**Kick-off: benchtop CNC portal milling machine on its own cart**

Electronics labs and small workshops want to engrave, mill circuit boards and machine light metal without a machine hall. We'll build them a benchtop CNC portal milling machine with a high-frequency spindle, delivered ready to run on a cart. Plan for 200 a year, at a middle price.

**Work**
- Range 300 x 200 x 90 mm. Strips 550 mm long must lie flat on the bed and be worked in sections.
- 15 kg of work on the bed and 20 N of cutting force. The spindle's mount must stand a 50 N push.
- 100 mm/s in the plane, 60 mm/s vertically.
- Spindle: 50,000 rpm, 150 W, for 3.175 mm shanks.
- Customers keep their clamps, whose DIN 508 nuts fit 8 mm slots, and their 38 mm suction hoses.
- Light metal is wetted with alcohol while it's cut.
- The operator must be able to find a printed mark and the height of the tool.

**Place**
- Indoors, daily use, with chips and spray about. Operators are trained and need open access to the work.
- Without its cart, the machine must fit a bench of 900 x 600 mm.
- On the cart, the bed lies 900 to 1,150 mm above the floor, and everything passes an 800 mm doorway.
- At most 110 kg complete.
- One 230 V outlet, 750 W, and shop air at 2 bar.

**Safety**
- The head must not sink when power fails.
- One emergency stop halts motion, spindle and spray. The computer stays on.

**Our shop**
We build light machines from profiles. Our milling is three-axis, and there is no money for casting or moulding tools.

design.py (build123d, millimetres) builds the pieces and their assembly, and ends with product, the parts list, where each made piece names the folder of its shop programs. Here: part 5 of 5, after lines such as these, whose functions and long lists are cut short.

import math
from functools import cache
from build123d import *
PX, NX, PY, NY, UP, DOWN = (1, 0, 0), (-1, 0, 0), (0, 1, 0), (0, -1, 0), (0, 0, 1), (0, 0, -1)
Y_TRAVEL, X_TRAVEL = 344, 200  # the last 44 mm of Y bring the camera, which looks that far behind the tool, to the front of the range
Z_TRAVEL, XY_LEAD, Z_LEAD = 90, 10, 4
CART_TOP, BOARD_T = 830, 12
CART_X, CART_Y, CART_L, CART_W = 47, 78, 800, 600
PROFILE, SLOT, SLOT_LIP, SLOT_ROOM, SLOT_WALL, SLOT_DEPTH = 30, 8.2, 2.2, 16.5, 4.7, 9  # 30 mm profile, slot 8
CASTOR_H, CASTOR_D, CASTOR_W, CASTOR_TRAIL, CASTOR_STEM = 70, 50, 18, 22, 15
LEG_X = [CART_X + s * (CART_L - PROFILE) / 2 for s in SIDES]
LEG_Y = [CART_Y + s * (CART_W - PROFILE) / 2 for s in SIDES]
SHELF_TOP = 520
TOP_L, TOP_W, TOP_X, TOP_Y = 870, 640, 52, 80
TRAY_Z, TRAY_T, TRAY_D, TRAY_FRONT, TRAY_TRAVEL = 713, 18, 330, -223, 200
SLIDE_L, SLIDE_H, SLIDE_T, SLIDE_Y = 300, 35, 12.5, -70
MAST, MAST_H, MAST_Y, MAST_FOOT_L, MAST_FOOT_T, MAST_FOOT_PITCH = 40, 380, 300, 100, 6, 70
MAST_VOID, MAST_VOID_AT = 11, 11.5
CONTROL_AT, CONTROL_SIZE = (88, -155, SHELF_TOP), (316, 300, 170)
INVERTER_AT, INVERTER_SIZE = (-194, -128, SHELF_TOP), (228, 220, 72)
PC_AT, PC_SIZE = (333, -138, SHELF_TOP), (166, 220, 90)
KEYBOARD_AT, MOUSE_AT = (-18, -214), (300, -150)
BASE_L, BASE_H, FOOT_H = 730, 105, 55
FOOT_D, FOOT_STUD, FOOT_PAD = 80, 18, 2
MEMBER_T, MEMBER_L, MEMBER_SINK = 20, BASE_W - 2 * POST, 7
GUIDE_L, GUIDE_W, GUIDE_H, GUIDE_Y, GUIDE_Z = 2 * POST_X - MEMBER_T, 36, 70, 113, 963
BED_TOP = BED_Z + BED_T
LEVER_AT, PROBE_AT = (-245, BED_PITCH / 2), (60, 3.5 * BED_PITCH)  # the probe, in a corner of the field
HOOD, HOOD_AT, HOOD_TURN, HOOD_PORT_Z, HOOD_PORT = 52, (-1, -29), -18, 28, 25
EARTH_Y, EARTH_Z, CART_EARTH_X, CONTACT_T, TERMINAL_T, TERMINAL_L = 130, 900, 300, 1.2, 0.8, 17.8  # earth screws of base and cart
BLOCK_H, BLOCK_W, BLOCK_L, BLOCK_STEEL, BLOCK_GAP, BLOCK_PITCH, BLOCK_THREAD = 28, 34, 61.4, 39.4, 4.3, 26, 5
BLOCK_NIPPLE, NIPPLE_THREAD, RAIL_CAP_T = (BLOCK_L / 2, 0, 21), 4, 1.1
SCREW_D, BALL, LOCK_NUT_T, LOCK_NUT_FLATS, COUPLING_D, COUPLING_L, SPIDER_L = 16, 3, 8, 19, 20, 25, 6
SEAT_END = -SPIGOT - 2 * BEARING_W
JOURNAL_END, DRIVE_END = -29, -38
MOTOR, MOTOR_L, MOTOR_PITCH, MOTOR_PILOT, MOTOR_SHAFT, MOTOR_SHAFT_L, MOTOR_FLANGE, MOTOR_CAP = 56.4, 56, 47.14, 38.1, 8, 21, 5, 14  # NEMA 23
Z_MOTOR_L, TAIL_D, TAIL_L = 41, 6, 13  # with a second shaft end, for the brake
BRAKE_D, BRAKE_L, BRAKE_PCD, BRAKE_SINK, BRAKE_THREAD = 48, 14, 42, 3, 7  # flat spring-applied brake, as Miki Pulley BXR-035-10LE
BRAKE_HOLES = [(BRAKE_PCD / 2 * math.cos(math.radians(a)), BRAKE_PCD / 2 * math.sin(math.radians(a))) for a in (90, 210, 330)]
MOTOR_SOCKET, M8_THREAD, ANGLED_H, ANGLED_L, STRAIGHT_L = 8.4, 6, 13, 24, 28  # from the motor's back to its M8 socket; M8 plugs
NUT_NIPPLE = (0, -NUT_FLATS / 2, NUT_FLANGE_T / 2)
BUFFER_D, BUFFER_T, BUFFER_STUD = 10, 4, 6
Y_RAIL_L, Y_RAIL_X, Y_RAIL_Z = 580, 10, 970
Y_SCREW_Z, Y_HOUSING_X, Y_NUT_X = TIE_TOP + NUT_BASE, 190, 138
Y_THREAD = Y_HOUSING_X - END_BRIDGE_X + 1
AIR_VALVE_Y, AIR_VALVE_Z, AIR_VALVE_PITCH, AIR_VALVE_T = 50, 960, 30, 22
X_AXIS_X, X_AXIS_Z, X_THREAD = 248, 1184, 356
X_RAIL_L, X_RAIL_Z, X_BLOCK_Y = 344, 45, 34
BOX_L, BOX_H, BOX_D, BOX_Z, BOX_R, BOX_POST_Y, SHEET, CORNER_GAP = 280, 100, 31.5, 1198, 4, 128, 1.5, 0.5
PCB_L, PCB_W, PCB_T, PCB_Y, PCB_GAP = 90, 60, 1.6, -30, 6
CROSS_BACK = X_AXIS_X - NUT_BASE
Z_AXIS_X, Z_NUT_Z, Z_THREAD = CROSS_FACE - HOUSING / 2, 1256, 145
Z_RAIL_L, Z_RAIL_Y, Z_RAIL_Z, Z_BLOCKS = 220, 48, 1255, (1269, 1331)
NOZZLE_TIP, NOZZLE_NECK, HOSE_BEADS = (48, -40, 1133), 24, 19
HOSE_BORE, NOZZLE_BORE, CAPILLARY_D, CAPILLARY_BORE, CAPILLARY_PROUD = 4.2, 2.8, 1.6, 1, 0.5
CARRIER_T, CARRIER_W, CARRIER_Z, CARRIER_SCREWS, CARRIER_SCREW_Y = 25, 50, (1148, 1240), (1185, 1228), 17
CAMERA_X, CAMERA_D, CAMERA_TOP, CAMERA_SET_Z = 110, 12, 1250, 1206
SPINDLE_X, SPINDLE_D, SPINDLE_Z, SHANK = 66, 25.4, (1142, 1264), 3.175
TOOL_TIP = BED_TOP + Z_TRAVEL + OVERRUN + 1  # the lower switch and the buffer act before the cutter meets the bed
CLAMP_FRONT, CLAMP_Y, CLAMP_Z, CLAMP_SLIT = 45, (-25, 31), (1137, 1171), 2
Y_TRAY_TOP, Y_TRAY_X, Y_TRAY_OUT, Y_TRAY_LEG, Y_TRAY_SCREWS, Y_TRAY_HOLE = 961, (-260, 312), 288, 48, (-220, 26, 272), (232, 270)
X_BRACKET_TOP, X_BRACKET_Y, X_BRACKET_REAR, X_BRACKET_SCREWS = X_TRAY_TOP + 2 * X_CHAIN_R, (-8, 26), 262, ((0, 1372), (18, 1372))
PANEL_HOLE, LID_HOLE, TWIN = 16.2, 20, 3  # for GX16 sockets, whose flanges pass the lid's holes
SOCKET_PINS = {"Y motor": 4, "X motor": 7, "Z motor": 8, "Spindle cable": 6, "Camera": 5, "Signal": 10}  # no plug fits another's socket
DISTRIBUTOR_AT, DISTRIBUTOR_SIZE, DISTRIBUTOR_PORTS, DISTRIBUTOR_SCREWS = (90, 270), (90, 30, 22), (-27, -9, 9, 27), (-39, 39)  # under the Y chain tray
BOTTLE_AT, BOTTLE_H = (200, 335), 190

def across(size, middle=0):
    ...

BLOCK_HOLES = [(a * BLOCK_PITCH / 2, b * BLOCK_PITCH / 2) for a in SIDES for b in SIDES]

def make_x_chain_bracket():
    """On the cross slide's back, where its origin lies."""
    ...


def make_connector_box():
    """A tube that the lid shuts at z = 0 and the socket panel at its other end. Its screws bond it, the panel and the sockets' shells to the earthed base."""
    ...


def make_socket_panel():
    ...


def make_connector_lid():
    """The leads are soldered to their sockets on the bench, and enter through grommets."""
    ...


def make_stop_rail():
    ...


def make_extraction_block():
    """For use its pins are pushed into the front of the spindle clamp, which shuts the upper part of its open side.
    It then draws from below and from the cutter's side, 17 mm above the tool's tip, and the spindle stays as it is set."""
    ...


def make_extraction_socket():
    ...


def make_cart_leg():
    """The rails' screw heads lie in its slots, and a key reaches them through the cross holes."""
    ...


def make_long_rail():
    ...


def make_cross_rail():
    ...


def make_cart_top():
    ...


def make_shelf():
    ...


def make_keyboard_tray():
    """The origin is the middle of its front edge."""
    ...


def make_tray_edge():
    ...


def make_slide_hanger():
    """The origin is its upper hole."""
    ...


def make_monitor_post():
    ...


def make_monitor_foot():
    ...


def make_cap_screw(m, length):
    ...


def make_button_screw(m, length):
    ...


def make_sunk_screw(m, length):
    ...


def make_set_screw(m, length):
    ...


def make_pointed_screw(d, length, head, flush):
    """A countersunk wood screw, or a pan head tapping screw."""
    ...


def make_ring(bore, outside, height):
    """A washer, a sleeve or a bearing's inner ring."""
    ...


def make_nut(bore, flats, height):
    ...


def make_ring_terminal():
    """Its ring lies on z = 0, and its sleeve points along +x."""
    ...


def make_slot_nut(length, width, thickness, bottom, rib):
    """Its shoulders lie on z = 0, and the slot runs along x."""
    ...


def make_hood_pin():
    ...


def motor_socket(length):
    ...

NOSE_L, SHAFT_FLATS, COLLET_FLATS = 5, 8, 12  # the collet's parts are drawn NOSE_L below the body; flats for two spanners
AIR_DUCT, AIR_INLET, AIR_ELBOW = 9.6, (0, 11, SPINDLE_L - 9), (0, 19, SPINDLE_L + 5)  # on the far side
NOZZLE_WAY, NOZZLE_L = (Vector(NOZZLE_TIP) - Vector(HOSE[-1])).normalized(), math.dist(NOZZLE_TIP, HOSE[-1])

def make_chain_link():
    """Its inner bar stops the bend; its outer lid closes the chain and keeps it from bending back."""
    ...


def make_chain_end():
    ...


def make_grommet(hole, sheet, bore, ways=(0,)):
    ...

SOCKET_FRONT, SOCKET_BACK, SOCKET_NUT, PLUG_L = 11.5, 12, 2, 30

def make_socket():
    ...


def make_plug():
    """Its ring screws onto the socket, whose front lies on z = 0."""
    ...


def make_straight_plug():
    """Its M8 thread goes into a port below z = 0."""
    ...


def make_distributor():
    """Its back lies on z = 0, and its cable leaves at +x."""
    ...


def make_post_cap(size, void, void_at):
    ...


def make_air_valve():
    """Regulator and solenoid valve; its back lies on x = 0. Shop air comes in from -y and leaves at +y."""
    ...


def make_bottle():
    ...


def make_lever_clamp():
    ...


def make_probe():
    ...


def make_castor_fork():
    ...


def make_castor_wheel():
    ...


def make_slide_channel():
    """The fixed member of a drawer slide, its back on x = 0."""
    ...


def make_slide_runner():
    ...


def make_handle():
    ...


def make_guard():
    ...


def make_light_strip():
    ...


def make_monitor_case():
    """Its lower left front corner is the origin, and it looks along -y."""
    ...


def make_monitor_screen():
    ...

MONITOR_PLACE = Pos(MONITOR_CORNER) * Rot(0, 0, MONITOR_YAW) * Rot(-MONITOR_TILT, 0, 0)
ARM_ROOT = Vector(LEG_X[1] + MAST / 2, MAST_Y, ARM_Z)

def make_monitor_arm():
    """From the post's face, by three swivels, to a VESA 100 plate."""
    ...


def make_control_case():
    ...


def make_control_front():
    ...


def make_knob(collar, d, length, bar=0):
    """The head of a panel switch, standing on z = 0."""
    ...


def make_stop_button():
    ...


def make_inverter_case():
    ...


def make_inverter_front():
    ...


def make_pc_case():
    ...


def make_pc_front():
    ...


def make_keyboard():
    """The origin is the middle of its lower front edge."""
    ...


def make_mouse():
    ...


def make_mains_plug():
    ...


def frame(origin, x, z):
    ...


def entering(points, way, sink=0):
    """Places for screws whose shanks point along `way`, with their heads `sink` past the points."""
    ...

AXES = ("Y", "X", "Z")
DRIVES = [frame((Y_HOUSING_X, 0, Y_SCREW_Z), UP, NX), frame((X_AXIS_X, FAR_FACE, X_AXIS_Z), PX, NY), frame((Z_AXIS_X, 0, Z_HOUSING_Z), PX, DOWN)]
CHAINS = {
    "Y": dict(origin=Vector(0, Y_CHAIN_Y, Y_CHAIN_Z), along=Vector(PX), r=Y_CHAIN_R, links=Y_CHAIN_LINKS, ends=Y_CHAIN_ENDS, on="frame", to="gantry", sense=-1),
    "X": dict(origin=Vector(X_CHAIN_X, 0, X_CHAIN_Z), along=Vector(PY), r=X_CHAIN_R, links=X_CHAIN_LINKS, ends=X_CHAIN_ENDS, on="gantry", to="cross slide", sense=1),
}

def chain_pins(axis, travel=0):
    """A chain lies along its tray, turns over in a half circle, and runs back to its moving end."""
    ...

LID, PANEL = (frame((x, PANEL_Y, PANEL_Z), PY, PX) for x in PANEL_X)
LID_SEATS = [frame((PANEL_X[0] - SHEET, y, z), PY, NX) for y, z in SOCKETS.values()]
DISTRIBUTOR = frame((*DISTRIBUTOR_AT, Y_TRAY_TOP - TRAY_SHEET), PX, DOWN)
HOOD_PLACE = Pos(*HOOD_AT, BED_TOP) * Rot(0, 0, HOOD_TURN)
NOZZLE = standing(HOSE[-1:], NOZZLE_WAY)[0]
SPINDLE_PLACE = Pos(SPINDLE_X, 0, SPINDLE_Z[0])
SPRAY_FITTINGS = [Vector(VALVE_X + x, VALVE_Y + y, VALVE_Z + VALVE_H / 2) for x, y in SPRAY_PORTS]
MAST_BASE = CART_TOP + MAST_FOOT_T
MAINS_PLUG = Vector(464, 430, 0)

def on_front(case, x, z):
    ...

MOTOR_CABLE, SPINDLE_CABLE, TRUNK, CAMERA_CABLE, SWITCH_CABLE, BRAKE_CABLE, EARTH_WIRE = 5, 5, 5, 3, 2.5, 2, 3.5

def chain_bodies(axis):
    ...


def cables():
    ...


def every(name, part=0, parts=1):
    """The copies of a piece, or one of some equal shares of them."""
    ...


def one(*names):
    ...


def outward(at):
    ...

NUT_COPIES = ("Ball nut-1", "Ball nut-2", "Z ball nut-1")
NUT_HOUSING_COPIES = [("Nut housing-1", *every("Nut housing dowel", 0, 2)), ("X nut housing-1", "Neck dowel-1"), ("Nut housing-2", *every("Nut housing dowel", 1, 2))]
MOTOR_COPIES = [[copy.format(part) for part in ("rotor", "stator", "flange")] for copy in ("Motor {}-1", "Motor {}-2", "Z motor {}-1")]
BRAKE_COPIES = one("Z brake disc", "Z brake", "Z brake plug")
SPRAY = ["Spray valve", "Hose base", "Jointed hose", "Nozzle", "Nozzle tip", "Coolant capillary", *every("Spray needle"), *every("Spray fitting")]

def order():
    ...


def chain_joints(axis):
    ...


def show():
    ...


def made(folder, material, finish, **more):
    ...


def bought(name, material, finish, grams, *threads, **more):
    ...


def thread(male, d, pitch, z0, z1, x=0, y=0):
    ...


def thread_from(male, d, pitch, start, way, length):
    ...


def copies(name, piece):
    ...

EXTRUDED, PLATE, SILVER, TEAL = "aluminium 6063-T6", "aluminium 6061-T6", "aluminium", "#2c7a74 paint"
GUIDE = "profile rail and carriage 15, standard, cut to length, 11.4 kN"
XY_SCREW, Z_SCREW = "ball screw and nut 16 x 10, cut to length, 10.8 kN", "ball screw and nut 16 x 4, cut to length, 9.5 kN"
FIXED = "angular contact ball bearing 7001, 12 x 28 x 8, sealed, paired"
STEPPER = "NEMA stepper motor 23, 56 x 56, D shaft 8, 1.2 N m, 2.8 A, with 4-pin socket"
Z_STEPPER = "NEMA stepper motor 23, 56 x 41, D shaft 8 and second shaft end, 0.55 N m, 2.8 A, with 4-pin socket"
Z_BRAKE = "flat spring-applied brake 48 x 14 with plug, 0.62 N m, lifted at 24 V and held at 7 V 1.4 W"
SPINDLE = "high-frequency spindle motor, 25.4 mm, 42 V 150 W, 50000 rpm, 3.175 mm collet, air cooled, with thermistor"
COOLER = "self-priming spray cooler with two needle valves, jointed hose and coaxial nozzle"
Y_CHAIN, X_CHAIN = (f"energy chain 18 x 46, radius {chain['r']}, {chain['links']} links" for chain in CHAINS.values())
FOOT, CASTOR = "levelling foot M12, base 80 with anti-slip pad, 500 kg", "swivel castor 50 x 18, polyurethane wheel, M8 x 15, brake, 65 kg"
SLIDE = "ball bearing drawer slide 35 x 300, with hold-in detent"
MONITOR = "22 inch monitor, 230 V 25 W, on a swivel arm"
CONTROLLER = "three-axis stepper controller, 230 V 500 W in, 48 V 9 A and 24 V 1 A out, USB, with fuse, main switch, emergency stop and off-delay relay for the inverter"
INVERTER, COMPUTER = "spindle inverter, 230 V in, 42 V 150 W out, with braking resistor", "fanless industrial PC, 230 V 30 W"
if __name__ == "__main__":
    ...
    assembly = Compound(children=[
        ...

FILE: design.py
        Pos(CROSS_BACK, 0, X_BRACKET_TOP) * make_x_chain_bracket(),  # X chain bracket-1
        *copies("X bracket screw", make_cap_screw(4, 10)),  # X bracket screw
        *copies("Y chain link", make_chain_link()),  # Y chain link
        *copies("Y chain end", make_chain_end()),  # Y chain end
        *copies("X chain link", make_chain_link()),  # X chain link
        *copies("X chain end", make_chain_end()),  # X chain end
        *copies("Chain screw", make_sunk_screw(3, 6)),  # Chain screw
        LID * make_connector_box(),  # Connector box-1
        *copies("Connector box screw", make_cap_screw(3, 8)),  # Connector box screw
        PANEL * make_socket_panel(),  # Socket panel-1
        *copies("Panel screw", make_button_screw(3, 8)),  # Panel screw
        LID * Pos(0, 0, -SHEET) * make_connector_lid(),  # Connector lid-1
        *copies("Lid screw", make_button_screw(3, 8)),  # Lid screw
        *copies("Lid grommet", make_grommet(LID_HOLE, SHEET, MOTOR_CABLE)),  # Lid grommet
        LID_SEATS[-1] * make_grommet(LID_HOLE, SHEET, TRUNK, across(2 * TWIN)),  # Twin grommet-1
        *copies("Y motor socket", make_socket()),  # Y motor socket
        *copies("X motor socket", make_socket()),  # X motor socket
        *copies("Z motor socket", make_socket()),  # Z motor socket
        *copies("Spindle cable socket", make_socket()),  # Spindle cable socket
        *copies("Camera socket", make_socket()),  # Camera socket
        *copies("Signal socket", make_socket()),  # Signal socket
        *copies("Socket nut", make_nut(16, 18, SOCKET_NUT)),  # Socket nut
        *copies("Y motor plug", make_plug()),  # Y motor plug
        *copies("X motor plug", make_plug()),  # X motor plug
        *copies("Z motor plug", make_plug()),  # Z motor plug
        *copies("Spindle cable plug", make_plug()),  # Spindle cable plug
        *copies("Camera plug", make_plug()),  # Camera plug
        *copies("Signal plug", make_plug()),  # Signal plug
        DISTRIBUTOR * make_distributor(),  # Sensor distributor-1
        *copies("Distributor screw", make_cap_screw(3, 25)),  # Distributor screw
        *copies("Straight plug", make_straight_plug()),  # Straight plug
        *copies("Contact washer", make_ring(5.1, 14, CONTACT_T)),  # Contact washer
        *copies("Earth terminal", make_ring_terminal()),  # Earth terminal
        *copies("Earth screw", make_cap_screw(5, 10)),  # Earth screw
        *copies("Earth nut", make_slot_nut(14, 15, 5, 9, 1.5)),  # Earth nut
        Pos(GUIDE_L / 2 + MEMBER_T, AIR_VALVE_Y, AIR_VALVE_Z) * make_air_valve(),  # Air valve-1
        *copies("Air valve screw", make_cap_screw(4, 30)),  # Air valve screw
        Pos(*BOTTLE_AT, CART_TOP) * make_bottle(),  # Coolant bottle-1
        *copies("Stop rail", make_stop_rail()),  # Stop rail
        Pos(*LEVER_AT, BED_TOP) * make_lever_clamp(),  # Lever clamp-1
        Pos(*PROBE_AT, BED_TOP) * make_probe(),  # Height probe-1
        *copies("Bed nut", make_slot_nut(13, 13, 6, 13, 4)),  # Bed nut
        *copies("Fixture screw", make_sunk_screw(5, 16)),  # Fixture screw
        HOOD_PLACE * make_extraction_block(),  # Extraction block-1
        HOOD_PLACE * frame((HOOD / 2, 0, HOOD_PORT_Z), PY, PX) * make_extraction_socket(),  # Extraction socket-1
        *copies("Extraction screw", make_set_screw(4, 12)),  # Extraction screw
        *copies("Extraction pin", make_hood_pin()),  # Extraction pin
        *copies("Cart leg", make_cart_leg()),  # Cart leg
        *copies("Long rail", make_long_rail()),  # Long rail
        *copies("Cross rail", make_cross_rail()),  # Cross rail
        *copies("Long rail screw", make_button_screw(8, 20)),  # Long rail screw
        *copies("Cross rail screw", make_button_screw(8, 20)),  # Cross rail screw

        *copies("Castor fork", make_castor_fork()),  # Castor fork
        *copies("Castor wheel", make_castor_wheel()),  # Castor wheel
        Pos(TOP_X, TOP_Y, CART_TOP) * make_cart_top(),  # Cart top-1
        Pos(CART_X, CART_Y, SHELF_TOP) * make_shelf(),  # Shelf-1
        *copies("Shelf screw", make_sunk_screw(5, 20)),  # Shelf screw
        *copies("Shelf nut", make_slot_nut(14, 15, 5, 9, 1.5)),  # Shelf nut
        Pos(CART_X, TRAY_FRONT, TRAY_Z) * make_keyboard_tray(),  # Keyboard tray-1
        Pos(CART_X, TRAY_FRONT, TRAY_Z) * make_tray_edge(),  # Tray edge-1
        *copies("Wood screw", make_pointed_screw(3, 16, 6, True)),  # Wood screw
        *copies("Slide channel", make_slide_channel()),  # Slide channel
        *copies("Slide runner", make_slide_runner()),  # Slide runner
        *copies("Slide screw", make_button_screw(4, 6)),  # Slide screw
        *copies("Slide hanger", make_slide_hanger()),  # Slide hanger
        *copies("Hanger screw", make_button_screw(5, 12)),  # Hanger screw
        *copies("Hanger nut", make_slot_nut(14, 15, 5, 9, 1.5)),  # Hanger nut
        *copies("Handle", make_handle()),  # Handle
        *copies("Guard", make_guard()),  # Guard
        *copies("Grip screw", make_cap_screw(5, 20)),  # Grip screw
        *copies("Grip nut", make_slot_nut(14, 15, 5, 9, 1.5)),  # Grip nut
        Pos(CART_X, LEG_Y[0] - PROFILE / 2 - 9, CART_TOP - BOARD_T) * make_light_strip(),  # Light strip-1
        Pos(LEG_X[1], MAST_Y, MAST_BASE) * make_monitor_post(),  # Monitor post-1
        Pos(LEG_X[1], MAST_Y, MAST_BASE + MAST_H) * make_post_cap(MAST, MAST_VOID, MAST_VOID_AT),  # Monitor post cap-1
        Pos(LEG_X[1], MAST_Y, CART_TOP) * make_monitor_foot(),  # Monitor foot-1
        entering([(LEG_X[1], MAST_Y, CART_TOP)], UP)[0] * make_sunk_screw(8, 25),  # Monitor post screw-1
        *copies("Monitor foot screw", make_cap_screw(5, 25)),  # Monitor foot screw
        *copies("Monitor foot nut", make_slot_nut(14, 15, 5, 9, 1.5)),  # Monitor foot nut
        Pos(ARM_ROOT) * make_monitor_arm(),  # Monitor arm-1
        MONITOR_PLACE * make_monitor_case(),  # Monitor case-1
        MONITOR_PLACE * make_monitor_screen(),  # Monitor screen-1
        *copies("Monitor arm screw", make_cap_screw(6, 16)),  # Monitor arm screw
        Pos(CONTROL_AT) * make_control_case(),  # Control case-1
        Pos(CONTROL_AT) * make_control_front(),  # Control front-1
        on_front(CONTROL_AT, -38, 595) * make_knob(30, 26, 12),  # Main switch-1
        on_front(CONTROL_AT, -38, 552) * make_knob(30, 22, 12, 18),  # Key switch-1
        on_front(CONTROL_AT, 110, 631) * make_knob(30, 22, 10),  # Start button-1
        on_front(CONTROL_AT, 170, 634) * make_ring(22, 60, 1),  # Stop label-1
        on_front(CONTROL_AT, 170, 634) * make_stop_button(),  # Stop button-1
        Pos(INVERTER_AT) * make_inverter_case(),  # Inverter case-1
        Pos(INVERTER_AT) * make_inverter_front(),  # Inverter front-1
        on_front(INVERTER_AT, -202, 541) * make_knob(20, 16, 6),  # Inverter button-1
        Pos(PC_AT) * make_pc_case(),  # PC case-1
        Pos(PC_AT) * make_pc_front(),  # PC front-1
        Pos(*KEYBOARD_AT, TRAY_Z + TRAY_T / 2) * make_keyboard(),  # Keyboard-1
        Pos(*MOUSE_AT, TRAY_Z + TRAY_T / 2) * make_mouse(),  # Mouse-1
        Pos(MAINS_PLUG) * make_mains_plug(),  # Mains plug-1
    ])

    def turning(k):
        return one(f"{AXES[k]} ball screw", MOTOR_COPIES[k][0], *[f"{name}-{k + 1}" for name in ("Bearing spacer", "Lock nut", "Coupling", "Floating inner ring", "Circlip")]) + every("Fixed inner ring", k, 3) + (BRAKE_COPIES[:1] if AXES[k] == "Z" else [])

    def carried(k):
        """What the screw of an axis moves."""
        shared = ("Guide block", "Block nipple", "Ball nut screw", "Nut nipple")
        return [NUT_COPIES[k], *NUT_HOUSING_COPIES[k]] + [c for name in shared for c in every(name, k, 3)] + every(f"{AXES[k]} block screw")

    def standing_with(k):
        """What stays on the body that an axis runs on."""
        shared = ("Drive housing", "Fixed outer ring", "Bearing cover", "Bearing cover screw", "Motor screw", "Floating outer ring", "Limit switch", "Switch screw", "Buffer")
        return [c for name in shared for c in every(name, k, 3)] + MOTOR_COPIES[k][1:] + [f"Angled plug-{k + 1}"] + all_of(f"{AXES[k]} rail", f"{AXES[k]} rail screw")

    def all_of(*names):
        return [c for name in names for c in every(name)]

    CARRIERS = ("frame", "gantry", "cross slide", "head")
    product = {
        "name": "isel benchtop CNC portal mill with high-frequency spindle, on its cart",
        "yearly": 200,
        "pieces": {
            "Post": made("post", EXTRUDED, SILVER),
            "Post strip": {**made("post_strip", "PVC", "#1f6f68 plastic"), "flexible": True},
            "Post screw": {"bought": "ISO4762 M6x50"},
            "Post cap": bought("profile end cap 50 x 50", "PA6", "dark grey plastic", 9),
            "Foot disc": bought(FOOT, "PA6", "black plastic", 60),
            "Foot pad": bought(FOOT, "rubber", "black rubber", 12),
            "Foot stud": bought(FOOT, "mild steel", "zinc steel", 60, thread(True, 12, 1.75, 31, FOOT_H + FOOT_STUD)),
            "Foot nut": {"bought": "ISO4035 M12"},
            "Near side beam": made("near_side_beam", EXTRUDED, SILVER),
            "Far side beam": made("far_side_beam", EXTRUDED, SILVER),
            "Cross member": made("cross_member", PLATE, SILVER),
            "Near guide beam": made("near_guide_beam", EXTRUDED, SILVER),
            "Far guide beam": made("far_guide_beam", EXTRUDED, SILVER),
            "Guide beam screw": {"bought": "ISO4762 M6x30"},
            "Guide beam dowel": {"bought": "ISO2338 4x10"},
            "Bed": made("bed", EXTRUDED, SILVER),
            "Bed screw": {"bought": "ISO4762 M5x12"},
            "Bed dowel": {"bought": "ISO2338 4x10"},
            "Drive bridge": made("drive_bridge", PLATE, SILVER),
            "End bridge": made("end_bridge", PLATE, SILVER),
            "Bridge screw": {"bought": "ISO4762 M5x16"},
            "Y rail": bought(GUIDE, "bearing steel", "ground steel", round(1.45 * Y_RAIL_L)),
            "X rail": bought(GUIDE, "bearing steel", "ground steel", round(1.45 * X_RAIL_L)),
            "Z rail": bought(GUIDE, "bearing steel", "ground steel", round(1.45 * Z_RAIL_L)),
            "Y rail screw": {"bought": "ISO4762 M4x16"},
            "X rail screw": {"bought": "ISO4762 M4x16"},
            "Z rail screw": {"bought": "ISO4762 M4x16"},
            "Rail cap": bought("screw hole cap for size 15 rail", "acetal (POM)", "black plastic", 0.07),
            "Guide block": bought(GUIDE, "bearing steel", "ground steel", 180, *[thread(False, 4, 0.7, BLOCK_H, BLOCK_H - BLOCK_THREAD, x, y) for x, y in BLOCK_HOLES],
                                  thread_from(False, 4, 0.7, BLOCK_NIPPLE, NX, NIPPLE_THREAD + 1)),
            "Block nipple": bought("funnel grease nipple M4", "brass", "brass", 1.2, thread(True, 4, 0.7, 0, -NIPPLE_THREAD)),
            "Y block screw": {"bought": "ISO4762 M4x12"},
            "X block screw": {"bought": "ISO4762 M4x8"},
            "Z block screw": {"bought": "ISO4762 M4x12"},
            "Drive housing": made("drive_housing", PLATE, SILVER),
            "Window plug": {**bought("finned push-in blanking plug for a 32 mm hole", "LDPE", "black plastic", 2.3), "flexible": True},
            "Fixed outer ring": bought(FIXED, "bearing steel", "ground steel", 16),
            "Fixed inner ring": bought(FIXED, "bearing steel", "ground steel", 7),
            "Bearing cover": made("bearing_cover", PLATE, SILVER),
            "Bearing cover screw": {"bought": "ISO10642 M3x8"},
            "Bearing spacer": made("bearing_spacer", "stainless steel 303", "stainless steel"),
            "Lock nut": bought("hexagon bearing lock nut M12 x 1, 19 x 8, with locking screw", "steel", "blackened steel", 12, thread(False, 12, 1, 0, LOCK_NUT_T)),
            "Coupling": bought("jaw coupling 20 x 25 with clamp hubs, bores 8 and 10, 3 N m", "aluminium", "aluminium", 17),
            "Motor flange": bought(STEPPER, "die-cast aluminium", "aluminium", 45),
            "Motor stator": bought(STEPPER, "laminated steel", "black paint", 490, thread_from(True, 8, 1, motor_socket(MOTOR_L), NY, M8_THREAD)),
            "Motor rotor": bought(STEPPER, "laminated steel", "ground steel", 165),
            "Z motor flange": bought(Z_STEPPER, "die-cast aluminium", "aluminium", 45),
            "Z motor stator": bought(Z_STEPPER, "laminated steel", "black paint", 320, thread_from(True, 8, 1, motor_socket(Z_MOTOR_L), NY, M8_THREAD),
                                     *[thread(False, 3, 0.5, -Z_MOTOR_L, BRAKE_THREAD - Z_MOTOR_L, x, y) for x, y in BRAKE_HOLES]),
            "Z motor rotor": bought(Z_STEPPER, "laminated steel", "ground steel", 105),
            "Z brake": bought(Z_BRAKE, "steel", "zinc steel", 110),
            "Z brake disc": bought(Z_BRAKE, "steel", "grey steel", 12),
            "Z brake plug": bought(Z_BRAKE, "PA6", "white plastic", 0.6),
            "Brake screw": {"bought": "ISO4762 M3x16"},
            "Angled plug": bought("angled M8 cable plug, 4 pins, 60 V, 4 A, IP67", "TPU", "black plastic", 5, thread(False, 8, 1, 0.5, M8_THREAD)),
            "Motor screw": {"bought": "ISO4762 M5x16"},
            "Face screw": {"bought": "ISO4762 M5x25"},
            "Flank screw": {"bought": "ISO4762 M5x16"},
            "Flank dowel": {"bought": "ISO2338 4x10"},
            "Y ball screw": bought(XY_SCREW, "bearing steel", "bright steel", round(1.45 * Y_THREAD + 35), thread(True, 12, 1, JOURNAL_END, SEAT_END - 1)),
            "X ball screw": bought(XY_SCREW, "bearing steel", "bright steel", round(1.45 * X_THREAD + 35), thread(True, 12, 1, JOURNAL_END, SEAT_END - 1)),
            "Z ball screw": bought(Z_SCREW, "bearing steel", "bright steel", round(1.45 * Z_THREAD + 35), thread(True, 12, 1, JOURNAL_END, SEAT_END - 1)),
            "Ball nut": bought(XY_SCREW, "bearing steel", "grey steel", 241, thread_from(False, 6, 1, NUT_NIPPLE, PY, NIPPLE_THREAD + 1)),
            "Z ball nut": bought(Z_SCREW, "bearing steel", "grey steel", 190, thread_from(False, 6, 1, NUT_NIPPLE, PY, NIPPLE_THREAD + 1)),
            "Nut nipple": bought("flush funnel grease nipple M6", "brass", "brass", 0.9, thread(True, 6, 1, 0, -NIPPLE_THREAD)),
            "Nut housing": made("nut_housing", PLATE, SILVER),
            "X nut housing": made("x_nut_housing", PLATE, SILVER),
            "Ball nut screw": {"bought": "ISO7380 M5x20"},
            "Nut housing dowel": {"bought": "ISO2338 4x10"},
            "Nut housing screw": {"bought": "ISO4762 M5x16"},
            "Neck dowel": {"bought": "ISO2338 4x10"},
            "Neck screw": {"bought": "ISO4762 M5x12"},
            "Floating outer ring": bought("BEARING 6000", "bearing steel", "ground steel", 13),
            "Floating inner ring": bought("BEARING 6000", "bearing steel", "ground steel", 6),
            "Circlip": bought("external circlip DIN 471, shaft 10 x 1", "spring steel", "blackened steel", 0.3),
            "Limit switch": bought("flat inductive limit switch 27 x 10 x 6, factor 1, range 3 mm on all metals, 24 V, PNP, normally closed", "PBT-GF30", "orange plastic", 4),
            "Switch screw": {"bought": "ISO10642 M3x12"},
            "Buffer": bought("rubber buffer 10 x 4 with M5 x 6 stud", "rubber", "black rubber", 1.5, thread(True, 5, 0.8, 0, -BUFFER_STUD)),
            "Tie plate": made("tie_plate", PLATE, SILVER),
            "Block adapter": made("block_adapter", PLATE, SILVER),
            "Gantry shim": made("gantry_shim", "stainless steel 304", "stainless steel"),
            "Adapter dowel": {"bought": "ISO2338 4x10"},
            "Adapter screw": {"bought": "ISO4762 M6x16"},
            "Near gantry plate": made("near_gantry_plate", PLATE, TEAL),
            "Far gantry plate": made("far_gantry_plate", PLATE, TEAL),
            "Tie screw": {"bought": "ISO4762 M5x20"},
            "Tie dowel": {"bought": "ISO2338 4x10"},
            "Cross beam": made("cross_beam", EXTRUDED, SILVER),
            "Beam dowel": {"bought": "ISO2338 4x10"},
            "Large beam bolt": {"bought": "ISO4762 M8x30"},
            "Large washer": {"bought": "ISO7089 M8"},
            "Beam bolt": {"bought": "ISO4762 M6x30"},
            "Washer": {"bought": "ISO7089 M6"},
            "X cover": made("x_cover", EXTRUDED, SILVER),
            "X lip": bought("self-adhesive sealing strip 20 x 1, cut to length", "rubber NBR", "black rubber", 8),
            "X cover screw": {"bought": "ISO10642 M3x8"},
            "Junction board": made("junction_board", "FR4", "green"),
            "Board spacer": bought("hexagon standoff M3 x 6, male and female", "brass", "nickel", 1.3, thread(True, 3, 0.5, 0, -5), thread(False, 3, 0.5, PCB_GAP, PCB_GAP - 5)),
            "Board screw": {"bought": "ISO4762 M3x6"},
            "Standoff": bought("hexagon standoff M4 x 30, male and female", "brass", "nickel", 9, thread(True, 4, 0.7, 0, -6), thread(False, 4, 0.7, BOX_D - SHEET, BOX_D - SHEET - 10)),
            "Rear box": made("rear_box", "steel DC01", TEAL),
            "Rear box screw": {"bought": "ISO7380 M4x8"},
            "Edge trim": bought("self-adhesive edge trim for 1.5 mm sheet, cut to length", "EPDM rubber", "black rubber", 1),
            "Cross slide": made("cross_slide", PLATE, SILVER),
            "Z end plate": made("z_end_plate", PLATE, "black paint"),
            "End plate screw": {"bought": "ISO4762 M4x30"},
            "Z cover": made("z_cover", "steel DC01", TEAL),
            "Z cover screw": {"bought": "ISO7380 M3x8"},
            "Clinch nut": {"bought": "CLINCH M3"},
            "Z runner": made("z_runner", PLATE, SILVER),
            "Z slide": made("z_slide", PLATE, SILVER),
            "Z slide screw": {"bought": "ISO4762 M5x25"},
            "Z shutter": made("z_shutter", "stainless steel 304", "stainless steel"),
            "Shutter screw": {"bought": "ISO7380 M4x8"},
            "Spindle carrier": made("spindle_carrier", PLATE, SILVER),
            "Carrier screw": {"bought": "ISO4762 M5x30"},
            "Carrier dowel": {"bought": "ISO2338 4x10"},
            "Spindle clamp": made("spindle_clamp", PLATE, SILVER),
            "Clamp screw": {"bought": "ISO4762 M5x30"},
            "Clamp dowel": {"bought": "ISO2338 4x10"},
            "Pinch screw": {"bought": "ISO4762 M5x25"},
            "Set screw": {"bought": "ISO4026 M6x8", "finish": "blackened steel"},
            "Pin lock screw": {"bought": "ISO4026 M4x6"},
            "Camera collar": made("camera_collar", "acetal (POM)", "black plastic"),
            "Collar screw": {"bought": "ISO4762 M3x12"},
            "Camera": bought("pencil camera 12 x 102 with ring light and 4-pin socket, USB 5 V 1 W", "stainless steel", "stainless steel", 40, thread_from(True, 8, 1, (0, 0, CAMERA_TOP - CARRIER_Z[0]), UP, M8_THREAD)),
            "Spindle body": bought(SPINDLE, "stainless steel", "stainless steel", 270),
            "Spindle plug": bought(SPINDLE, "PA6", "dark grey plastic", 20),
            "Spindle air elbow": bought(SPINDLE, "brass", "nickel", 7),
            "Spindle shaft": bought(SPINDLE, "steel", "blackened steel", 110, thread(True, 10, 0.75, -7 - NOSE_L, -0.5 - NOSE_L)),
            "Collet": bought("spring collet 3.175 mm", "spring steel", "ground steel", 1.3, flexible=True),
            "Collet nut": bought("collet nut M10 x 0.75 with spanner flats", "steel", "blackened steel", 5, thread(False, 10, 0.75, -9, -1)),
            "Cutter": {"bought": "carbide end mill 2 mm, shank 3.175 x 38", "material": "carbide", "finish": "bright steel"},
            "Spray valve": bought(COOLER, "aluminium", "dark grey paint", 80),
            "Spray needle": bought(COOLER, "brass", "brass", 6),
            "Spray fitting": bought(COOLER, "brass", "brass", 7),
            "Hose base": bought(COOLER, "acetal (POM)", "orange plastic", 2),
            "Jointed hose": bought(COOLER, "acetal (POM)", "#1c2450 plastic", 20),
            "Nozzle": bought(COOLER, "acetal (POM)", "orange plastic", 2),
            "Nozzle tip": bought(COOLER, "brass", "brass", 5),
            "Coolant capillary": bought(COOLER, "PTFE", "white plastic", 0.9),
            "Spray valve screw": {"bought": "ISO4762 M3x35"},
            "Y chain tray": made("y_chain_tray", "galvanised steel DX51D", "zinc steel"),
            "X chain tray": made("x_chain_tray", "galvanised steel DX51D", "zinc steel"),
            "Tray screw": {"bought": "ISO7380 M4x8"},
            "Grommet": bought("cable grommet 18 for a 22 mm hole", "rubber", "black rubber", 1.5),
            "Cord grip": bought("flat cord grip 38 x 6, rubber lined", "PA6", "black plastic", 16),
            "Cord grip screw": {"bought": "ISO4762 M3x20"},
            "Y chain bracket": made("y_chain_bracket", "galvanised steel DX51D", "zinc steel"),
            "Y bracket screw": {"bought": "ISO4762 M5x12"},
            "X chain bracket": made("x_chain_bracket", "galvanised steel DX51D", "zinc steel"),
            "X bracket screw": {"bought": "ISO4762 M4x10"},
            "Y chain link": bought(Y_CHAIN, "PA6-GF30", "black plastic", 10),
            "Y chain end": bought(Y_CHAIN, "PA6-GF30", "black plastic", 6),
            "X chain link": bought(X_CHAIN, "PA6-GF30", "black plastic", 10),
            "X chain end": bought(X_CHAIN, "PA6-GF30", "black plastic", 6),
            "Chain screw": {"bought": "ISO10642 M3x6"},
            "Connector box": made("connector_box", EXTRUDED, SILVER),
            "Connector box screw": {"bought": "ISO4762 M3x8"},
            "Socket panel": made("socket_panel", "galvanised steel DX51D", "zinc steel"),
            "Panel screw": {"bought": "ISO7380 M3x8"},
            "Connector lid": made("connector_lid", "galvanised steel DX51D", "zinc steel"),
            "Lid screw": {"bought": "ISO7380 M3x8"},
            "Lid grommet": bought("split sealing grommet for a 20 mm hole, cable 3 to 5", "rubber", "black rubber", 2.5),
            "Twin grommet": bought("split sealing grommet for a 20 mm hole, two cables 5", "rubber", "black rubber", 2.4),
            **{f"{name} socket": bought(f"GX16 panel socket, {pins} pins, 125 V, 4 A", "zinc", "nickel", 12, thread(True, 16, 1, 0, SOCKET_FRONT)) for name, pins in SOCKET_PINS.items()},
            "Socket nut": bought("panel nut M16 x 1", "brass", "nickel", 1.4, thread(False, 16, 1, 0, SOCKET_NUT)),
            **{f"{name} plug": bought(f"GX16 cable plug, {pins} pins, 125 V, 4 A", "zinc", "nickel", 18, thread(False, 16, 1, 0, -5)) for name, pins in SOCKET_PINS.items()},
            "Sensor distributor": bought("passive distributor with four M8 ports and master cable, 24 V, IP67", "PBT-GF30", "black plastic", 70,
                                         *[thread_from(False, 8, 1, (x, 0, DISTRIBUTOR_SIZE[2]), DOWN, M8_THREAD) for x in DISTRIBUTOR_PORTS]),
            "Distributor screw": {"bought": "ISO4762 M3x25"},
            "Straight plug": bought("straight M8 cable plug, 3 pins, 60 V, 4 A, IP67", "TPU", "black plastic", 5, thread(True, 8, 1, 0, 1 - M8_THREAD)),
            "Contact washer": bought("toothed contact washer M5, 14 x 1.2", "spring steel", "zinc steel", 1.2),
            "Earth terminal": bought("insulated earth lug for an M5 screw, 2.5 mm2", "copper, tinned", "tin", 0.85),
            "Earth screw": {"bought": "ISO4762 M5x10"},
            "Earth nut": bought("slide-in slot nut M5, profile 30, slot 8", "mild steel", "zinc steel", 7, thread(False, 5, 0.8, 1.5, -5)),
            "Air valve": bought("air regulator with solenoid valve 24 V 2 W, 6 mm push-in ports", "aluminium", "light grey paint", 140),
            "Air valve screw": {"bought": "ISO4762 M4x30"},
            "Coolant bottle": bought("coolant bottle 0.5 l with suction cap", "HDPE", "white plastic", 60),
            "Stop rail": made("stop_rail", "mild steel S235", "blackened steel"),
            "Lever clamp": bought("eccentric lever clamp for slot 8", "steel", "blackened steel", 150),
            "Height probe": bought("tool height probe 30 x 20, 24 V, with M5 stud", "stainless steel", "stainless steel", 70, thread(True, 5, 0.8, 0, -8)),
            "Bed nut": bought("T-slot nut DIN 508, M5, slot 8", "steel", "blackened steel", 9, thread(False, 5, 0.8, 4, -6)),
            "Fixture screw": {"bought": "ISO10642 M5x16"},
            "Extraction block": made("extraction_block", "acetal (POM)", "white plastic"),
            "Extraction socket": made("extraction_socket", "acetal (POM)", "black plastic"),
            "Extraction screw": {"bought": "ISO4026 M4x12"},
            "Extraction pin": bought("grooved pin with neck DIN 1469, 6 x 30", "steel", "zinc steel", 6.3),
            "Cart leg": made("cart_leg", EXTRUDED, SILVER),
            "Long rail": made("long_rail", EXTRUDED, SILVER),
            "Cross rail": made("cross_rail", EXTRUDED, SILVER),
            "Long rail screw": {"bought": "ISO7380 M8x20"},
            "Cross rail screw": {"bought": "ISO7380 M8x20"},
            "Castor fork": bought(CASTOR, "mild steel", "zinc steel", 109, thread(True, 8, 1.25, 0, CASTOR_STEM)),
            "Castor wheel": bought(CASTOR, "TPU", "grey rubber", 32),
            "Cart top": made("cart_top", "plywood", "beech"),
            "Shelf": made("shelf", "plywood", "beech"),
            "Shelf screw": {"bought": "ISO10642 M5x20"},
            "Shelf nut": bought("slide-in slot nut M5, profile 30, slot 8", "mild steel", "zinc steel", 7, thread(False, 5, 0.8, 1.5, -5)),
            "Keyboard tray": made("keyboard_tray", "plywood", "maple"),
            "Tray edge": made("tray_edge", EXTRUDED, SILVER),
            "Wood screw": {"bought": "WOOD 3x16"},
            "Slide channel": bought(SLIDE, "mild steel", "black paint", 130),
            "Slide runner": bought(SLIDE, "mild steel", "black paint", 130),
            "Slide screw": {"bought": "ISO7380 M4x6"},
            "Slide hanger": made("slide_hanger", "mild steel S235", "black paint"),
            "Hanger screw": {"bought": "ISO7380 M5x12"},
            "Hanger nut": bought("slide-in slot nut M5, profile 30, slot 8", "mild steel", "zinc steel", 7, thread(False, 5, 0.8, 1.5, -5)),
            "Handle": bought("bow handle, 105 mm centres", "PA6-GF30", "light grey plastic", 40),
            "Guard": bought("corner guard 145 x 30 x 28", "PA6", "black plastic", 90),
            "Grip screw": {"bought": "ISO4762 M5x20"},
            "Grip nut": bought("slide-in slot nut M5, profile 30, slot 8", "mild steel", "zinc steel", 7, thread(False, 5, 0.8, 1.5, -5)),
            "Light strip": bought("self-adhesive LED strip 740 mm, 24 V 5 W", "silicone", "white plastic", 35),
            "Monitor post": made("monitor_post", EXTRUDED, "black paint"),
            "Monitor post cap": bought("profile end cap 40 x 40", "PA6", "black plastic", 6),
            "Monitor foot": made("monitor_foot", "mild steel S235", "black paint"),
            "Monitor post screw": {"bought": "ISO10642 M8x25"},
            "Monitor foot screw": {"bought": "ISO4762 M5x25"},
            "Monitor foot nut": bought("slide-in slot nut M5, profile 30, slot 8", "mild steel", "zinc steel", 7, thread(False, 5, 0.8, 1.5, -5)),
            "Monitor arm": bought(MONITOR, "aluminium", "light grey paint", 900),
            "Monitor case": bought(MONITOR, "ABS", "#b9b7b2 plastic", 2400),
            "Monitor screen": bought(MONITOR, "glass", "#25292a plastic", 1400),
            "Monitor arm screw": {"bought": "ISO4762 M6x16"},
            "Control case": bought(CONTROLLER, "steel", "black paint", 6500),
            "Control front": bought(CONTROLLER, "aluminium", "light grey paint", 300),
            "Main switch": bought(CONTROLLER, "zinc", "chrome", 30),
            "Key switch": bought(CONTROLLER, "PA6", "black plastic", 40),
            "Start button": bought(CONTROLLER, "PC", "orange plastic", 25),
            "Stop label": bought(CONTROLLER, "PVC", "yellow plastic", 3),
            "Stop button": bought(CONTROLLER, "PC", "red plastic", 45),
            "Inverter case": bought(INVERTER, "steel", "light grey paint", 2800),
            "Inverter front": bought(INVERTER, "PC", "#1b1d33 plastic", 80),
            "Inverter button": bought(INVERTER, "PC", "red plastic", 5),
            "PC case": bought(COMPUTER, "aluminium", "dark grey paint", 2300),
            "PC front": bought(COMPUTER, "aluminium", "aluminium", 100),
            "Keyboard": bought("wireless keyboard", "ABS", "#2c3436 plastic", 600),
            "Mouse": bought("wireless mouse", "ABS", "black plastic", 90),
            "Mains plug": bought("earthed mains plug CEE 7/7, 250 V 16 A", "PVC", "black plastic", 50),
        },
        "bodies": {
            "frame": [],
            "gantry": carried(0) + standing_with(1) + every("Nut housing screw") + every("Face screw", 1, 2) + every("Tray screw")[len(Y_TRAY_SCREWS):]
            + ["Y chain end-2", "X chain end-1", "Window plug-2"] + every("Chain screw")[2:6] + all_of("Gantry shim", "Adapter dowel", "Adapter screw", "Rail cap", "X cover", "X lip", "X cover screw")
            + all_of("Tie plate", "Block adapter", "Near gantry plate", "Far gantry plate", "Tie screw", "Tie dowel", "Cross beam", "Beam dowel", "Large beam bolt", "Large washer", "Beam bolt", "Washer",
                     "Junction board", "Board spacer", "Board screw", "Standoff", "Rear box", "Edge trim", "Rear box screw", "X chain tray", "Y chain bracket", "Y bracket screw"),
            "cross slide": carried(1) + standing_with(2) + BRAKE_COPIES[1:] + all_of("Brake screw", "Neck screw") + ["X chain end-2"] + every("Chain screw")[6:] + one(*SPRAY)
            + all_of("Cross slide", "Flank screw", "Flank dowel", "Z end plate", "End plate screw", "Z cover", "Z cover screw", "Clinch nut", "Spray valve screw", "X chain bracket", "X bracket screw"),
            "head": carried(2) + all_of("Z runner", "Z slide", "Z slide screw", "Spindle carrier", "Carrier screw", "Spindle clamp", "Clamp screw", "Pinch screw", "Set screw",
                                        "Z shutter", "Shutter screw", "Carrier dowel", "Clamp dowel", "Pin lock screw",
                                        "Camera collar", "Collar screw", "Camera", "Spindle body", "Spindle plug", "Spindle air elbow") + ["Angled plug-4"],
            "spindle shaft": one("Spindle shaft", "Collet", "Collet nut", "Cutter"),
            **{f"{axis} screw": turning(k) for k, axis in enumerate(AXES)},
            **{body: [c] for axis in CHAINS for body, c in zip(chain_bodies(axis)[1:], every(f"{axis} chain link"))},
            "tray": all_of("Keyboard tray", "Tray edge", "Wood screw", "Slide runner", "Keyboard", "Mouse"),
        },
        "joins": [
            *[[f"Post strip-{k + 1}", f"Post-{k // 2 + 1}", "snap"] for k in range(8)],
            *[[f"Post cap-{k}", f"Post-{k}", "press"] for k in range(1, 5)],
            *[[f"Foot pad-{k}", "Cart top-1", "rests"] for k in range(1, 5)],
            *[[f"Coupling-{k + 1}", shaft, "clamp"] for k, axis in enumerate(AXES) for shaft in (f"{axis} ball screw-1", MOTOR_COPIES[k][0])],
            ["Spindle clamp-1", "Spindle body-1", "clamp"], ["Collet-1", "Cutter-1", "clamp"],
            ["Z brake disc-1", "Z motor rotor-1", "press"], *[[c, "Extraction block-1", "press"] for c in every("Extraction pin")],
            *[[f"Window plug-{k}", f"Drive housing-{k}", "press"] for k in (1, 2)], *[[f"X lip-{k}", f"X cover-{k}", "glue"] for k in (1, 2)],
            *[[c, f"X rail-{k + 1}", "press"] for k in range(2) for c in every("Rail cap", k, 2)],
            *[[c, "Z cover-1", "press"] for c in every("Clinch nut")], *[[c, "Rear box-1", "glue"] for c in every("Edge trim")],
            ["Extraction block-1", "Bed-1", "rests"], ["Coolant bottle-1", "Cart top-1", "rests"],
            ["Light strip-1", "Cart top-1", "glue"], ["Monitor post cap-1", "Monitor post-1", "press"],
            *[[f"{case} case-1", "Shelf-1", "rests"] for case in ("Control", "Inverter", "PC")],
            ["Keyboard-1", "Keyboard tray-1", "rests"], ["Mouse-1", "Keyboard tray-1", "rests"],
        ],
        # The ranges of Y, X and Z are the controller's; the switches trip at TRIP, and the buffers meet at OVERRUN, beyond each end.
        "joints": [
            {"name": "Y", "type": "slide", "on": "frame", "moves": "gantry", "at": [Y_NUT_X, 0, Y_SCREW_Z], "axis": NX, "range": [0, Y_TRAVEL]},
            {"name": "X", "type": "slide", "on": "gantry", "moves": "cross slide", "at": [X_AXIS_X, 0, X_AXIS_Z], "axis": PY, "range": across(X_TRAVEL)},
            {"name": "Z", "type": "slide", "on": "cross slide", "moves": "head", "at": [Z_AXIS_X, 0, Z_NUT_Z], "axis": DOWN, "range": [0, Z_TRAVEL]},
            {"name": "spindle", "type": "hinge", "on": "head", "moves": "spindle shaft", "at": [SPINDLE_X, 0, SPINDLE_Z[0]], "axis": DOWN},
            *[{"name": f"{axis} screw", "type": "hinge", "on": CARRIERS[k], "moves": f"{axis} screw", "at": list(DRIVES[k].position), "axis": outward(DRIVES[k])} for k, axis in enumerate(AXES)],
            {"name": "keyboard tray", "type": "slide", "on": "frame", "moves": "tray", "at": [CART_X, SLIDE_Y, TRAY_Z], "axis": NY, "range": [0, TRAY_TRAVEL]},
            *chain_joints("Y"), *chain_joints("X"),
        ],
        "bends": [[lip, c] for lip in every("X lip") for c in one("X nut housing", "Neck dowel") + every("Neck screw")],  # the neck, with what lies inside it, parts the lips
        "loops": [{"between": chain_bodies(axis)[-2:], "at": list(chain_pins(axis)[-2]), "axis": list(Vector(UP).cross(chain["along"]))} for axis, chain in CHAINS.items()],
        "couples": [{"follows": f"{axis} screw", "drive": axis, "ratio": sense * 360 / lead, "between": [f"{axis} ball screw-1", NUT_COPIES[k]], "unit": True}
                    for k, (axis, sense, lead) in enumerate(zip(AXES, (-1, 1, -1), (XY_LEAD, XY_LEAD, Z_LEAD)))],
        # Rated thrust: half the holding torque at 600 rpm (X, Y), a third at 900 rpm (Z), through a screw of 90 % efficiency.
        # The head's weight asks 0.02 N m of the Z screw; with the power off, the brake holds 0.62 N m.
        "drives": [
            {"joint": "Y", "by": ["Motor stator-1", "Motor rotor-1"], "rated": 340, "peak": 680, "speed": 100},
            {"joint": "X", "by": ["Motor stator-2", "Motor rotor-2"], "rated": 340, "peak": 680, "speed": 100},
            {"joint": "Z", "by": ["Z motor stator-1", "Z motor rotor-1"], "rated": 260, "peak": 780, "speed": 60, "brake": True},
            {"joint": "spindle", "by": ["Spindle body-1", "Spindle shaft-1"], "rated": 0.03, "peak": 0.06, "speed": 300000},
        ],
        "tools": [{"on": "Cutter-1", "at": [SPINDLE_X, 0, TOOL_TIP], "payload_kg": 2}],
        "carries": [{"on": ["Bed-1"], "newtons": 150}],
        # Rails: 230 V 16 A mains, fused in the controller, which also feeds inverter, PC and monitor. Two green and yellow wires, 2.5 mm2, earth the base and the cart.
        #   48 V 9 A: three 4.2 A drivers in the controller, set to 2.8 A; sockets "Y motor", "X motor", "Z motor" (4 A); orange cables, 4 x 0.34 mm2 and screen, to an M8 plug (4 A) on each motor.
        #   42 V 3 A, three phases: inverter; socket "Spindle cable"; black cable through both chains, 4 x 0.5 mm2, one core earthing the head, and a pair for the thermistor, which trips the inverter.
        #   24 V 1 A: controller; socket "Signal", with two grey cables. One goes to the distributor, where the Y switches, the probe and the air valve plug in.
        #     The other goes to the junction board, which fuses the rail and serves the X and Z switches. The light strip and the Z brake have outputs of their own;
        #     that of the brake gives 0.7 A for 0.2 s and then falls to 7 V, through two more cores of the Z motor's cable and the brake's own plug.
        #   5 V 0.5 A: the PC's USB; socket "Camera"; thin black cable through both chains, to an M8 plug on the camera.
        # Air, 2 bar: the valve is open while the spindle runs. The blue tube feeds the spray, which its needles shut for dry work, and the black branch cools the spindle with about 60 l/min.
        # The stop button drops the controller's relay, which cuts the 48 V rail, the brake's coil and the air valve at once, and takes away the inverter's run signal.
        # The inverter then brakes the spindle, and the off-delay relay cuts its supply after 1 s. The PC stays on.
        "cables": cables(),
        "order": order(),
        "show": show(),
        "spec": {"grams": 88000, "volts": 230, "watts": 750,
                 "flows": [{"of": "air", "bar": 2, "in": list(SPRAY_FITTINGS[0] + (0, 0, 12)), "out": list((NOZZLE * Pos((NOZZLE_BORE + CAPILLARY_D) / 4, 0, NOZZLE_L - 1)).position), "bore": 0.5},
                           {"of": "alcohol", "bar": 0.1, "in": list(SPRAY_FITTINGS[1] + (0, 0, 12)), "out": list(NOZZLE_TIP), "bore": 0.8},
                           {"of": "air", "bar": 2, "in": list((SPINDLE_PLACE * Pos(AIR_ELBOW) * Pos(0, 0, -2)).position), "out": [SPINDLE_X + AIR_DUCT, 0, SPINDLE_Z[0] + 2], "bore": 1}],
                 "loads": [{"on": "Spindle clamp-1", "newtons": 50, "way": PX, "at": [SPINDLE_X, 0, CLAMP_Z[0]]}]},
    }
